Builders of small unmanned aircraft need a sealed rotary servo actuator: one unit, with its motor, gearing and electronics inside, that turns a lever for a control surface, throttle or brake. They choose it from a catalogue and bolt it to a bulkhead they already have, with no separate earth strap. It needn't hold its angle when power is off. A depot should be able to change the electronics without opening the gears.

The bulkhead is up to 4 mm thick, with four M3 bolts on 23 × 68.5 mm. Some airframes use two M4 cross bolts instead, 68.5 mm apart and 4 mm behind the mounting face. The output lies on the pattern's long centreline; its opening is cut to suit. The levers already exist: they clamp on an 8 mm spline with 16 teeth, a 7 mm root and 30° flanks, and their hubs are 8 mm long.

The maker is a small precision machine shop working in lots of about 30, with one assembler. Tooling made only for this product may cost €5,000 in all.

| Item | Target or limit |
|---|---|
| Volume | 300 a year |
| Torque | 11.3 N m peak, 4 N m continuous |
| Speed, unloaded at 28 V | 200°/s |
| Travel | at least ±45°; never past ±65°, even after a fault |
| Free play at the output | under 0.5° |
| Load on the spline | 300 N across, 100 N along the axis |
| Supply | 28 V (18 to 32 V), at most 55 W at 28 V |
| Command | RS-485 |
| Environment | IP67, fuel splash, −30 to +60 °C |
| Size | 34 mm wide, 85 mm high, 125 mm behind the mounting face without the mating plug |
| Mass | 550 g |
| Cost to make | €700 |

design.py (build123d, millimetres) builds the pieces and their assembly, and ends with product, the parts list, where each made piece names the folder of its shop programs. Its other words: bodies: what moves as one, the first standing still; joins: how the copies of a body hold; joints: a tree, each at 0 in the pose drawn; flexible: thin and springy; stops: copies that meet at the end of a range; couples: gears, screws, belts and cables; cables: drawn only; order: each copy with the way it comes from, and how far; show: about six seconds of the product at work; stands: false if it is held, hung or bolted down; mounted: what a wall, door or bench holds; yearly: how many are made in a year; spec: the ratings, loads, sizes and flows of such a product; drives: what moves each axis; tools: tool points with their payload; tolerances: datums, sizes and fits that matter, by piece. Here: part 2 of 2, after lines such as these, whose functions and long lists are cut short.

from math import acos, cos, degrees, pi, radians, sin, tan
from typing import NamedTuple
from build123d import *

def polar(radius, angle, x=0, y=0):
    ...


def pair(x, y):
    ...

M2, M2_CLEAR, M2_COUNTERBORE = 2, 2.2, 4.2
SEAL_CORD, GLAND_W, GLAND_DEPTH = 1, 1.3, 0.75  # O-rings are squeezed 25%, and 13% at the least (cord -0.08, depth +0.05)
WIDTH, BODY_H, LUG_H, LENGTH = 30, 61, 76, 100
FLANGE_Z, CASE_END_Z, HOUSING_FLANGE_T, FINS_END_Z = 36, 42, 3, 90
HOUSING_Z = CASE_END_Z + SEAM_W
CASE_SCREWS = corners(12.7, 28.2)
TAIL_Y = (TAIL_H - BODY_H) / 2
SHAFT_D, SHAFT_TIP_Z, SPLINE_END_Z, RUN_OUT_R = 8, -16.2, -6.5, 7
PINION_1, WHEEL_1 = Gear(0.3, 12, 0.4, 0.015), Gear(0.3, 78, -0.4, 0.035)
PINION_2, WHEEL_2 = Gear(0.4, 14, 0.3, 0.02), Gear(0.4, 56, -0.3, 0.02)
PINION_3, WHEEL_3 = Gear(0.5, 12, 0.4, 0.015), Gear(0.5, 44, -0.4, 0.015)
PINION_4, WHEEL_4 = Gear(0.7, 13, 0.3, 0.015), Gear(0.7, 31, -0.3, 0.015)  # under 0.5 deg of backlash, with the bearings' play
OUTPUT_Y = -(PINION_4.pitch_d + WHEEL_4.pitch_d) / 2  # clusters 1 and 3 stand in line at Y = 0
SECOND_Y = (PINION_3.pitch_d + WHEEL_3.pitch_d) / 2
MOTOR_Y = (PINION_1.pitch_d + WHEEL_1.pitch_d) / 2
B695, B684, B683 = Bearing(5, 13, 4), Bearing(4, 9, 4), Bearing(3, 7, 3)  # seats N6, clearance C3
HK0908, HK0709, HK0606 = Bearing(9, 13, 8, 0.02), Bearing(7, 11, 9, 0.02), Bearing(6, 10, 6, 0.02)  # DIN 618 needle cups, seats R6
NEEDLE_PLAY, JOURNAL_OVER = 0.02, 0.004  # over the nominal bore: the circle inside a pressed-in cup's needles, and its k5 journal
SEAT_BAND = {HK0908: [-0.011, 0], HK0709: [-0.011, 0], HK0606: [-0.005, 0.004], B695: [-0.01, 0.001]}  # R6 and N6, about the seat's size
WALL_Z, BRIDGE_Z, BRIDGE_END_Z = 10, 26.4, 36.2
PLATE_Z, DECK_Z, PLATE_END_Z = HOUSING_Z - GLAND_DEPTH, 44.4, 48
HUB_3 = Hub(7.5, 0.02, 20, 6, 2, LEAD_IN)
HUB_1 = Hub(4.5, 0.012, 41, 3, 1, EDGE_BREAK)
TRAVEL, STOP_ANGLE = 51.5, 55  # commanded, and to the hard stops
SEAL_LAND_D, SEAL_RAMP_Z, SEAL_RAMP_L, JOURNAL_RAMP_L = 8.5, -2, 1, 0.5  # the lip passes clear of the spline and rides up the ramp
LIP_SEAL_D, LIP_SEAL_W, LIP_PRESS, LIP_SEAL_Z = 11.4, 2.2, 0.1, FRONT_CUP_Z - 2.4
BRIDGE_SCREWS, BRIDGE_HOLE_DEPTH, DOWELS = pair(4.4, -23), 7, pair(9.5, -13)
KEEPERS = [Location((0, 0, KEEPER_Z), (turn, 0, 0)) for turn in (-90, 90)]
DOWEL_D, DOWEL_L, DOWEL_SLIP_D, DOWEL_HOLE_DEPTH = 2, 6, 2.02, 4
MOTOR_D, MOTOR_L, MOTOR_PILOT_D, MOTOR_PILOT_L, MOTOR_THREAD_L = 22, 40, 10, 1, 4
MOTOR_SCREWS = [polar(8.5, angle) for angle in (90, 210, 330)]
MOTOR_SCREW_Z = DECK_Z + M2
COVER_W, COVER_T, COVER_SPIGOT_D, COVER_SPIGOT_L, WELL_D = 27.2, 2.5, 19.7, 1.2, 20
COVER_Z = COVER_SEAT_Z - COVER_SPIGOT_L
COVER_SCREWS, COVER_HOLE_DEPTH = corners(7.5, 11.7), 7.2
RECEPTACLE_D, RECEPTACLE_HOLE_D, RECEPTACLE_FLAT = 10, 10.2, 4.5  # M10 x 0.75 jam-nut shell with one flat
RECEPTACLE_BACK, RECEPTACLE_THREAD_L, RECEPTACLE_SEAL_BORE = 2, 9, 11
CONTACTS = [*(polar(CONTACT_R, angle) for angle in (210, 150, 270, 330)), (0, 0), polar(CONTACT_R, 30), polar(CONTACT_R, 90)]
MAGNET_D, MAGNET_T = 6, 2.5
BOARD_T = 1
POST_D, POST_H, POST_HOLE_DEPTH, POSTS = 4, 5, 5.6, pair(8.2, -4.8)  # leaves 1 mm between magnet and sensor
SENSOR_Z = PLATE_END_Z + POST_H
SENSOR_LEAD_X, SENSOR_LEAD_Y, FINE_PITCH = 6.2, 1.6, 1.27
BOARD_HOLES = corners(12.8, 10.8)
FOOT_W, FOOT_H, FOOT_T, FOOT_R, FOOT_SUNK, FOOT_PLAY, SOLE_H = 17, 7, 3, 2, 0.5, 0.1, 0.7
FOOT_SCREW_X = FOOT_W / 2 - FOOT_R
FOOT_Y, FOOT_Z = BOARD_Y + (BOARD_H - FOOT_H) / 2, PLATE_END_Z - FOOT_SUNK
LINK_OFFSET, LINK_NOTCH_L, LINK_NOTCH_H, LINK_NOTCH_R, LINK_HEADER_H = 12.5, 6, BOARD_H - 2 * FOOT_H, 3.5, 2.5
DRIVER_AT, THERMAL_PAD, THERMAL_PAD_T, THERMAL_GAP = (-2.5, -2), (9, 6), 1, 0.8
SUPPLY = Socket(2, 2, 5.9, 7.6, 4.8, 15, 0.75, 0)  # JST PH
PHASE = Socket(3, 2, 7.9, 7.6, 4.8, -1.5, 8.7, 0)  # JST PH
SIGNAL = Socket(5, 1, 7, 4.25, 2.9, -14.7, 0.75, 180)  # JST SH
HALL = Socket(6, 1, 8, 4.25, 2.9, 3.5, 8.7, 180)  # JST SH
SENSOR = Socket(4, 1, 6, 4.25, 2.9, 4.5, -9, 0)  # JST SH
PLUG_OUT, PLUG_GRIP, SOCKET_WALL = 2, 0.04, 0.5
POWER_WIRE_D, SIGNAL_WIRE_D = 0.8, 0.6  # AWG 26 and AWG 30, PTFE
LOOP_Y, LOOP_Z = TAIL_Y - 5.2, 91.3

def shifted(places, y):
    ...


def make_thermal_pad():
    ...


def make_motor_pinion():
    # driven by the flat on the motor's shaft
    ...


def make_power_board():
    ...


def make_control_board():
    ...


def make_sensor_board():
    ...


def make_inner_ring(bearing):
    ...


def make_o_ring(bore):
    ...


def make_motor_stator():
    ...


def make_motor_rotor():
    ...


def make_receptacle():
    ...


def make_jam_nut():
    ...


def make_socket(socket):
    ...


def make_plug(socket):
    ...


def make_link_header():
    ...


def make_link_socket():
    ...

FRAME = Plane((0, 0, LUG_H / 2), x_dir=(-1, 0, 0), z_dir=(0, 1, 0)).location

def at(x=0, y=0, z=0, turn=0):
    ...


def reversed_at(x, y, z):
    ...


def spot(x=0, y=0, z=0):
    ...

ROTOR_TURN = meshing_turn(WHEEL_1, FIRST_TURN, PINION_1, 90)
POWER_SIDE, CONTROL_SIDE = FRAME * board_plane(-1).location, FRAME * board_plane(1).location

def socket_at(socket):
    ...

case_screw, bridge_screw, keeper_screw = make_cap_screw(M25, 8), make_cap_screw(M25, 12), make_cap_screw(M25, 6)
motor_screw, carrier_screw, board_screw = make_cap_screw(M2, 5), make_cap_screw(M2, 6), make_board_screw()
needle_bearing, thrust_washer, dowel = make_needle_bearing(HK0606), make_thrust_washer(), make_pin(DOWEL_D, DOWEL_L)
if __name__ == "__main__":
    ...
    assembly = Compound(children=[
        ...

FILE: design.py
        *[at(0, 0, z) * make_inner_ring(B683) for z in (BRIDGE_END_Z - B683.width, DECK_Z)],  # Bearing 683 inner

        at(0, MOTOR_Y, PLATE_END_Z) * make_motor_stator(),  # Motor stator-1
        at(0, MOTOR_Y, PLATE_END_Z, ROTOR_TURN) * make_motor_rotor(),  # Motor rotor-1
        at(0, MOTOR_Y, HUB_1.z, ROTOR_TURN) * make_motor_pinion(),  # Motor pinion-1

        reversed_at(0, OUTPUT_Y, SENSOR_Z + BOARD_T) * make_sensor_board(),  # Sensor board-1
        POWER_SIDE * make_power_board(),  # Power board-1
        CONTROL_SIDE * make_control_board(),  # Control board-1
        POWER_SIDE * Pos(*DRIVER_AT, -THERMAL_PAD_T) * make_thermal_pad(),  # Thermal pad-1
        POWER_SIDE * Pos(-LINK_OFFSET, 0) * make_link_header(),  # Link header-1
        CONTROL_SIDE * Pos(LINK_OFFSET, 0) * make_link_socket(),  # Link socket-1
        socket_at(SUPPLY) * make_socket(SUPPLY),  # Supply socket-1
        socket_at(SUPPLY) * make_plug(SUPPLY),  # Supply plug-1
        socket_at(PHASE) * make_socket(PHASE),  # Phase socket-1
        socket_at(PHASE) * make_plug(PHASE),  # Phase plug-1
        socket_at(SIGNAL) * make_socket(SIGNAL),  # Signal socket-1
        socket_at(SIGNAL) * make_plug(SIGNAL),  # Signal plug-1
        socket_at(HALL) * make_socket(HALL),  # Hall socket-1
        socket_at(HALL) * make_plug(HALL),  # Hall plug-1
        socket_at(SENSOR) * make_socket(SENSOR),  # Sensor socket-1
        socket_at(SENSOR) * make_plug(SENSOR),  # Sensor plug-1
        at(0, TAIL_Y, COVER_Z) * make_receptacle(),  # Connector-1
        at(0, TAIL_Y, COVER_Z - GLAND_DEPTH / 2) * make_o_ring(RECEPTACLE_SEAL_BORE),  # Connector seal-1
        at(0, TAIL_Y, LENGTH, 30) * make_jam_nut(),  # Jam nut-1

        *[at(x, y, HOUSING_Z + HOUSING_FLANGE_T) * case_screw for x, y in CASE_SCREWS],  # Case screw
        *[FRAME * keeper * Pos(0, 0, BODY_H / 2) * keeper_screw for keeper in KEEPERS],  # Keeper screw
        *[at(x, y + TAIL_Y, LENGTH) * case_screw for x, y in COVER_SCREWS],  # Cover screw
        *[at(x, y, PLATE_END_Z) * bridge_screw for x, y in BRIDGE_SCREWS],  # Bridge screw
        *[reversed_at(x, y + MOTOR_Y, MOTOR_SCREW_Z) * motor_screw for x, y in MOTOR_SCREWS],  # Motor screw
        *[at(x, y, FOOT_Z + FOOT_T) * carrier_screw for x, y in pair(FOOT_SCREW_X, FOOT_Y)],  # Carrier screw
        *[at(x, y + OUTPUT_Y, SENSOR_Z + BOARD_T) * board_screw for x, y in POSTS],  # Board screw
        *[side * Pos(x, y, BOARD_T) * board_screw for side in (POWER_SIDE, CONTROL_SIDE) for x, y in BOARD_HOLES],  # Board screw
        *[at(x, y, PLATE_Z - DOWEL_L / 2) * dowel for x, y in DOWELS],  # Dowel
    ])


# ---------------------------------------------------------------- wiring
FRONT, REAR, RIGHT, LEFT, UP, DOWN = [0, -1, 0], [0, 1, 0], [1, 0, 0], [-1, 0, 0], [0, 0, 1], [0, 0, -1]


def plug_ways(socket):
    """Where the wires enter a plug, from the top down."""
    ways = [socket_at(socket) * Pos(PLUG_OUT, y, socket.height / 2) for y in socket.across]
    return sorted((list(way.position) for way in ways), key=lambda point: -point[2])


def wire(d, colour, *points):
    return {"d": d, "finish": f"{colour} plastic", "through": [["case", point, way] for point, way in points]}


def motor_leads(socket, d, angle, colours):
    """From the motor's rear end, down and forward to their plug."""
    x, y = polar(MOTOR_D / 2, angle, 0, MOTOR_Y)
    first_z = PLATE_END_Z + MOTOR_L - 8
    return [wire(d, colour, (spot(x, y, first_z + k * socket.pitch), DOWN), (way, FRONT))
            for k, (colour, way) in enumerate(zip(colours, plug_ways(socket)))]


def sensor_leads(colours):
    """From the sensor board to their plug, which is drawn out toward that board."""
    leads = []
    for k, (colour, end) in enumerate(zip(colours, plug_ways(SENSOR))):
        start = spot(SENSOR_LEAD_X, OUTPUT_Y + SENSOR_LEAD_Y + (1.5 - k) * FINE_PITCH, SENSOR_Z + BOARD_T)
        leads.append(wire(SIGNAL_WIRE_D, colour, (start, REAR), (end, REAR)))
    return leads


def connector_leads(socket, d, contacts, colours):
    """Each hangs in a loop in the connector well, so that the connector can be drawn out to take its seal, cover and nut."""
    leads, contact_z = [], COVER_Z - RECEPTACLE_BACK
    for k, ((x, y), colour, end) in enumerate(zip(shifted(contacts, TAIL_Y), colours, plug_ways(socket))):
        plug_x, plug_y, plug_z = (FRAME.inverse() * Pos(*end)).position
        z = LOOP_Z + ((len(contacts) - 1) / 2 - k) * (d + 0.1)
        bottom = spot((x + plug_x) / 2, LOOP_Y - abs(plug_x - x) / 2, z)
        leads.append(wire(d, colour, (spot(x, y, contact_z), FRONT), (spot(x, y - (contact_z - z), z), DOWN), (spot(x, LOOP_Y, z), DOWN),
                          (bottom, LEFT if plug_x > 0 else RIGHT),
                          (spot(plug_x, LOOP_Y, z), UP), (spot(plug_x, plug_y - (z - plug_z), z), UP), (end, FRONT)))
    return leads


# ---------------------------------------------------------------- product
def made(name, material, finish):
    return {name: {"folder": name.lower().replace(" ", "_"), "material": material, "finish": finish}}


def copies(name, first, last):
    return [f"{name}-{k}" for k in range(first, last + 1)]


def rings(size, copy=1):
    return [f"Bearing {size} outer-{copy}", f"Bearing {size} inner-{copy}"]


def put(names, way=None, travel=None):
    step = {"put": names if isinstance(names, list) else [names]}
    return {**step, "from": way, "travel": travel} if way else step


def hinge(name, y, z, **more):
    return {"name": name, "type": "hinge", "on": "case", "moves": name, "at": spot(0, y, z), "axis": REAR, **more}


def stage(follows, drive, pinion, gear, between):
    return {"follows": follows, "drive": drive, "ratio": -gear.teeth / pinion.teeth, "between": between}


def seat_fit(bearing, y, z):
    return {"at": [0, y, z], "d": bearing.seat, "size": SEAT_BAND[bearing]}


def journal_fit(bearing, z):
    return {"at": [0, 0, z], "d": bearing.bore + JOURNAL_OVER, "size": "js5"}


BLACK, GEAR_STEEL = "#16181c anodised", "case-hardening steel 16MnCr5"
MOTOR = "brushless motor 22 x 40, 28 V 18 W, 8300 rpm, 32 mNm/A, 6 ohm, with Hall sensors and winding thermistor"
PLUGGED = {"Supply": SUPPLY, "Phase": PHASE, "Signal": SIGNAL, "Hall": HALL, "Sensor": SENSOR}

product = {
    "name": "Rotary servo actuator, 28 V, 11.3 N m",
    "yearly": 300,
    "pieces": {
        **made("Gear case", "aluminium 6061-T6", BLACK),
        **made("Motor housing", "aluminium 6061-T6", BLACK),
        **made("Rear cover", "aluminium 6061-T6", BLACK),
        **made("Middle plate", "aluminium 7075-T6", "aluminium"),
        **made("Bearing bridge", "aluminium 7075-T6", "aluminium"),
        **made("Board carrier", "aluminium 6061-T6", "aluminium"),
        **made("Seal collar", "aluminium 6061-T6", "#cdbb72 anodised"),
        **made("Nameplate", "aluminium 1050-H14", "dark grey anodised"),
        **made("Thermal pad", "silicone", "blue rubber"),  # ceramic-filled
        **made("Output shaft", GEAR_STEEL, "nickel"),
        **made("Third pinion shaft", GEAR_STEEL, "steel"),
        **made("Second pinion shaft", GEAR_STEEL, "steel"),
        **made("First pinion shaft", GEAR_STEEL, "steel"),
        **made("Third wheel", GEAR_STEEL, "steel"),
        **made("Second wheel", GEAR_STEEL, "steel"),
        **made("First wheel", GEAR_STEEL, "steel"),
        **made("Motor pinion", "alloy steel 42CrMo4", "steel"),
        **made("Thrust washer", "phosphor bronze", "bronze"),
        **made("Front washer", "phosphor bronze", "bronze"),
        **made("Rear washer", "phosphor bronze", "bronze"),
        **made("Magnet holder", "brass C360", "brass"),
        **made("Power board", "FR4", "green plastic"),
        **made("Control board", "FR4", "green plastic"),
        **made("Sensor board", "FR4", "green plastic"),
        "Motor stator": {"bought": MOTOR, "finish": "steel", "grams": 77,
                         "threads": [{"male": False, "d": M2, "pitch": 0.4, "from": [x, y, 0], "to": [x, y, MOTOR_THREAD_L]} for x, y in MOTOR_SCREWS]},
        "Motor rotor": {"bought": MOTOR, "finish": "steel", "grams": 18},
        **{f"Bearing {size} {ring}": {"bought": f"BEARING {size}"} for size in (695, 684, 683) for ring in ("outer", "inner")},
        # Peak torque against a stop, with 300 N across the spline, puts 1.7 kN on the front cup (3.75 kN static) and 1.6 on the rear (2.95).
        "Front needle bearing": {"bought": "drawn cup needle roller bearing HK0908, 9 x 13 x 8", "finish": "steel", "grams": 3},
        "Rear needle bearing": {"bought": "drawn cup needle roller bearing HK0709, 7 x 11 x 9", "finish": "steel", "grams": 2.6},
        "Needle bearing": {"bought": "drawn cup needle roller bearing HK0606, 6 x 10 x 6", "finish": "steel", "grams": 1.5},
        "Dowel": {"bought": f"ISO2338 {DOWEL_D}x{DOWEL_L}"},
        "Encoder magnet": {"bought": f"MAGNET {MAGNET_D}x{MAGNET_T}"},  # magnetised across its diameter
        "Shaft seal": {"bought": f"spring-loaded PTFE rotary lip seal {SEAL_LAND_D} x {LIP_SEAL_D} x {LIP_SEAL_W}", "finish": "dark grey plastic",
                       "material": "PTFE", "flexible": True},
        "Case gasket": {"bought": f"O-ring 46 x {SEAL_CORD}, fluorosilicone", "finish": "blue rubber", "material": "silicone"},
        "Cover gasket": {"bought": f"O-ring {WELL_D} x {SEAL_CORD}, fluorosilicone", "finish": "blue rubber", "material": "silicone"},
        "Connector seal": {"bought": f"O-ring {RECEPTACLE_SEAL_BORE} x {SEAL_CORD}, fluorosilicone", "finish": "blue rubber", "material": "silicone"},
        "Connector": {"bought": "sealed circular connector, jam-nut receptacle, 7 pins 5 A, IP67", "finish": "nickel", "grams": 7,
                      "threads": [{"male": True, "d": RECEPTACLE_D, "pitch": 0.75, "from": [0, 0, 0], "to": [0, 0, RECEPTACLE_THREAD_L]}]},
        "Jam nut": {"bought": "ISO4035 M10x0.75", "finish": "stainless steel"},
        **{f"{name} {part}": {"bought": f"JST {'PH 2 A' if socket.pitch == 2 else 'SH 1 A'} connector {part}, {socket.ways} ways",
                              "finish": "white plastic", "material": "PA6"} for name, socket in PLUGGED.items() for part in ("socket", "plug")},
        "Link header": {"bought": "board-to-board pin header 2 x 6, pitch 1.27", "finish": "black plastic", "grams": 0.3},
        "Link socket": {"bought": "board-to-board socket strip 2 x 6, pitch 1.27", "finish": "black plastic", "grams": 0.3},
        "Case screw": {"bought": "ISO4762 M2.5x8", "finish": "stainless steel"},
        "Keeper screw": {"bought": "ISO4762 M2.5x6", "finish": "stainless steel"},
        "Cover screw": {"bought": "ISO4762 M2.5x8", "finish": "stainless steel"},
        "Bridge screw": {"bought": "ISO4762 M2.5x12"},
        "Motor screw": {"bought": "ISO4762 M2x5"},
        "Carrier screw": {"bought": "ISO4762 M2x6"},
        "Board screw": {"bought": "ISO7045 M2x4", "finish": "stainless steel"},
    },
    "bodies": {
        "case": ["Gear case-1"],
        "output": ["Output shaft-1", "Magnet holder-1", "Encoder magnet-1"],
        "third cluster": ["Third pinion shaft-1", "Third wheel-1"],
        "second cluster": ["Second pinion shaft-1", "Second wheel-1", "Bearing 684 inner-1", "Bearing 695 inner-1"],
        "first cluster": ["First pinion shaft-1", "First wheel-1", *copies("Bearing 683 inner", 1, 2)],
        "rotor": ["Motor rotor-1", "Motor pinion-1"],
    },
    "joins": [
        ["Seal collar-1", "Gear case-1", "glue"],
        ["Nameplate-1", "Gear case-1", "glue"],
        ["Shaft seal-1", "Seal collar-1", "press"],
        ["Front needle bearing-1", "Gear case-1", "press"],
        ["Rear needle bearing-1", "Bearing bridge-1", "press"],
        ["Needle bearing-1", "Gear case-1", "press"],
        ["Needle bearing-2", "Bearing bridge-1", "press"],
        # Outer rings are pressed in; inner rings are only a push fit on h5 journals, so that the shafts float and lift out
        *[[ring, seat, "press"] for bearing, seats in (
            (rings(684), ("Gear case-1", "Second pinion shaft-1")), (rings(695), ("Bearing bridge-1", "Second pinion shaft-1")),
            (rings(683, 1), ("Bearing bridge-1", "First pinion shaft-1")), (rings(683, 2), ("Middle plate-1", "First pinion shaft-1")),
        ) for ring, seat in zip(bearing, seats)],
        *[[f"{name} wheel-1", f"{name} pinion shaft-1", "press"] for name in ("First", "Second", "Third")],
        *[[pin, "Middle plate-1", "press"] for pin in copies("Dowel", 1, 2)],  # a tap fit, m6 in H7, captive in blind holes
        ["Encoder magnet-1", "Magnet holder-1", "glue"],
        ["Motor pinion-1", "Motor rotor-1", "glue"],
        ["Thermal pad-1", "Board carrier-1", "glue"],
        *[[part, "Power board-1", "solder"] for part in ("Supply socket-1", "Phase socket-1", "Link header-1")],
        *[[f"{name} socket-1", "Control board-1", "solder"] for name in ("Signal", "Hall", "Sensor", "Link")],
        *[[f"{name} plug-1", f"{name} socket-1", "press"] for name in PLUGGED],  # the housings' own friction lock
        # All screws, the magnet holder and the jam nut are set with threadlocker, which has no join here; it also seals the keeper screws
    ],
    "joints": [
        hinge("output", OUTPUT_Y, WALL_Z, range=[-STOP_ANGLE, STOP_ANGLE]),
        hinge("third cluster", 0, HUB_3.z),
        hinge("second cluster", SECOND_Y, BRIDGE_Z),
        hinge("first cluster", 0, HUB_1.z),
        hinge("rotor", MOTOR_Y, PLATE_END_Z),
    ],
    "stops": [{"joint": "output", "at": end, "between": ["Output shaft-1", "Bearing bridge-1"]} for end in (-STOP_ANGLE, STOP_ANGLE)],
    "couples": [
        stage("third cluster", "output", PINION_4, WHEEL_4, ["Third pinion shaft-1", "Output shaft-1"]),
        stage("second cluster", "third cluster", PINION_3, WHEEL_3, ["Second pinion shaft-1", "Third wheel-1"]),
        stage("first cluster", "second cluster", PINION_2, WHEEL_2, ["First pinion shaft-1", "Second wheel-1"]),
        stage("rotor", "first cluster", PINION_1, WHEEL_1, ["Motor pinion-1", "First wheel-1"]),
    ],
    # 24 mN m continuous (0.75 A) and 61 mN m at the 1.9 A limit, times 227 at 85%, give 4.6 and 11.7 N m.
    # After MOSFET and bridge, 28 V turns it at 219 deg/s unloaded, 202 at 2 N m and 185 at 4; 18 V still drives 1.9 A through a winding at 125 C.
    "drives": [{"joint": "output", "by": ["Motor stator-1", "Motor rotor-1"], "rated": 4, "peak": 11.3, "speed": 200, "brake": False}],
    "tools": [{"on": "Output shaft-1", "at": spot(0, OUTPUT_Y, (SHAFT_TIP_Z + SPLINE_END_Z) / 2), "payload_kg": 30}],
    # Rails: 28 V (18 to 32), 1.9 A peak, from the aircraft's breaker through the connector and a 4 A fuse to the power board, and over
    #        the board link to the control board; 5 V, 80 mA, from the control board's step-down converter.
    # Motor: DRV8313 bridge (2.5 A) on the power board, three phase leads. Hall sensors and winding thermistor: processor inputs, six leads.
    # Output encoder: MT6701 on the sensor board, four leads (I2C). Command and feedback: RS-485 pair, 0 to 5 V position,
    #        signal return and case ground, five leads.
    # Case ground: a control board screw, the carrier, the middle plate, the ledges of both housings that the case screws clamp it between,
    #        the rear cover's seat, and the mounting pads or the lugs' sides. All these faces are chromated, and free of anodising.
    # A load that drives the motor feeds the aircraft's bus through the polarity MOSFET, also while the bridge sleeps. Surges go into
    #        the suppressor, which holds the rail under 54 V. The rail's capacitors are rated 100 V, its chips 60 V.
    # The soldered ends at connector and sensor board are potted in epoxy, which isn't drawn
    # Stall: the limit falls to 0.75 A after 2 s (I2t). The speed is ramped down toward both ends of the travel.
    # Stop: the watchdog, 2.5 A, a winding over 125 C, a hot board, or a Hall count at odds with the encoder puts the bridge to sleep;
    #        the breaker cuts the supply. No brake, no fan.
    "cables": [
        *connector_leads(SUPPLY, POWER_WIRE_D, CONTACTS[:2], ("black", "red")),
        *connector_leads(SIGNAL, SIGNAL_WIRE_D, CONTACTS[2:], ("white", "blue", "yellow", "grey", "green")),
        *motor_leads(PHASE, POWER_WIRE_D, 228, ("brown", "orange", "yellow")),
        *motor_leads(HALL, SIGNAL_WIRE_D, 312, ("red", "black", "green", "blue", "grey", "white")),
        *sensor_leads(("red", "black", "white", "yellow")),
    ],
    "order": [
        put("Middle plate-1"),
        put(rings(683, 2), FRONT, 10),
        put(copies("Dowel", 1, 2), FRONT, 10),
        {"group": "motor", "steps": [put(["Motor stator-1", "Motor rotor-1"]), put("Motor pinion-1", FRONT, 10)]},
        put("@motor", REAR, 20),
        put(copies("Motor screw", 1, 3), FRONT, 15),
        {"group": "first cluster", "steps": [put("First pinion shaft-1"), put("First wheel-1", REAR, 12)]},
        put("@first cluster", FRONT, 15),
        {"group": "bridge", "steps": [
            put("Bearing bridge-1"), put("Needle bearing-2", FRONT, 15), put(rings(695), FRONT, 15),
            put("Rear washer-1", FRONT, 20), put("Rear needle bearing-1", FRONT, 20), put(rings(683, 1), REAR, 12),
            put("Second pinion shaft-1", FRONT, 25), put("Second wheel-1", REAR, 12)]},
        put("@bridge", FRONT, 15),
        put(copies("Bridge screw", 1, 2), REAR, 55),
        put("Thrust washer-2", FRONT, 25),
        {"group": "third cluster", "steps": [put("Third pinion shaft-1"), put("Third wheel-1", REAR, 16)]},
        put("@third cluster", FRONT, 30),
        put("Output shaft-1", FRONT, 48),
        put(["Thrust washer-1", "Front washer-1"], FRONT, 30),
        {"group": "collar", "steps": [put("Seal collar-1"), put("Shaft seal-1", REAR, 6)]},
        {"group": "gear case", "steps": [
            put("Gear case-1"), put("Front needle bearing-1", REAR, 44), put("Needle bearing-1", REAR, 42), put(rings(684), REAR, 42),
            put("@collar", FRONT, 8)]},
        put("@gear case", FRONT, 62),
        put("Keeper screw-1", UP, 12),
        put("Keeper screw-2", DOWN, 12),
        put("Magnet holder-1", REAR, 50),
        put("Encoder magnet-1", REAR, 45),
        put("Sensor board-1", REAR, 40),
        put(copies("Board screw", 1, 2), REAR, 42),
        put("Board carrier-1", REAR, 45),
        put(copies("Carrier screw", 1, 2), REAR, 48),
        put("Thermal pad-1", RIGHT, 20),
        {"group": "power board", "steps": [put("Power board-1"), put(["Supply socket-1", "Phase socket-1"], RIGHT, 6), put("Link header-1", LEFT, 6)]},
        put("@power board", RIGHT, 20),
        put(copies("Board screw", 3, 6), RIGHT, 20),
        {"group": "control board", "steps": [
            put("Control board-1"), put(["Signal socket-1", "Hall socket-1", "Sensor socket-1"], LEFT, 6), put("Link socket-1", RIGHT, 6)]},
        put("@control board", LEFT, 20),
        put(copies("Board screw", 7, 10), LEFT, 20),
        {"put": ["Phase plug-1"], "path": [[0, 5, 0], [15, 0, 0]]},
        {"put": ["Hall plug-1"], "path": [[0, 3, 0], [-15, 0, 0]]},
        {"put": ["Sensor plug-1"], "path": [[0, -3, 0], [-15, 0, 0]]},
        # The connector's leads are plugged in while the boards lie open; the housing's well then passes over the connector.
        put(["Supply plug-1", "Signal plug-1", "Connector-1"], REAR, 10),
        put("Case gasket-1", REAR, 72),
        put("Motor housing-1", REAR, 72),
        put(copies("Case screw", 1, 4), REAR, 75),
        put(["Cover gasket-1", "Connector seal-1"], REAR, 18),
        put("Rear cover-1", REAR, 18),
        put("Jam nut-1", REAR, 15),
        put(copies("Cover screw", 1, 4), REAR, 22),
        put("Nameplate-1", RIGHT, 5),
    ],
    "show": [
        {"move": {"output": TRAVEL}, "seconds": 1},
        {"move": {"output": -TRAVEL}, "seconds": 1.6},
        {"move": {"output": 20}, "seconds": 1},
        {"move": {"output": -20}, "seconds": 0.6},
        {"move": {"output": 35}, "seconds": 0.8},
        {"move": {"output": 0}, "seconds": 1},
    ],
    "stands": False,
    "mounted": ["Gear case-1"],
    # These seats and journals set the bearings' play, and with it half of the backlash.
    "tolerances": {
        "Gear case": {"features": [seat_fit(HK0908, OUTPUT_Y, WALL_Z - 2), seat_fit(HK0606, 0, WALL_Z - 2)]},
        "Bearing bridge": {"features": [seat_fit(bearing, y, BRIDGE_Z + 2) for bearing, y in ((HK0709, OUTPUT_Y), (HK0606, 0), (B695, SECOND_Y))]},
        "Output shaft": {"features": [journal_fit(HK0908, WALL_Z - 2), journal_fit(HK0709, BRIDGE_Z + 2)]},
        "Third pinion shaft": {"features": [journal_fit(HK0606, WALL_Z - 2), journal_fit(HK0606, BRIDGE_Z + 2)]},
    },
    "spec": {
        "grams": 500,
        "volts": 28, "watts": 55, "ip": 67,
        "loads": [{"joint": "output", "newton_metres": 11.3},
                  {"on": "Output shaft-1", "newtons": 300, "way": DOWN, "at": spot(0, OUTPUT_Y, (SHAFT_TIP_Z + SPLINE_END_Z) / 2)},
                  {"on": "Output shaft-1", "newtons": 100, "way": REAR, "at": spot(0, OUTPUT_Y, SHAFT_TIP_Z)}],
    },
}
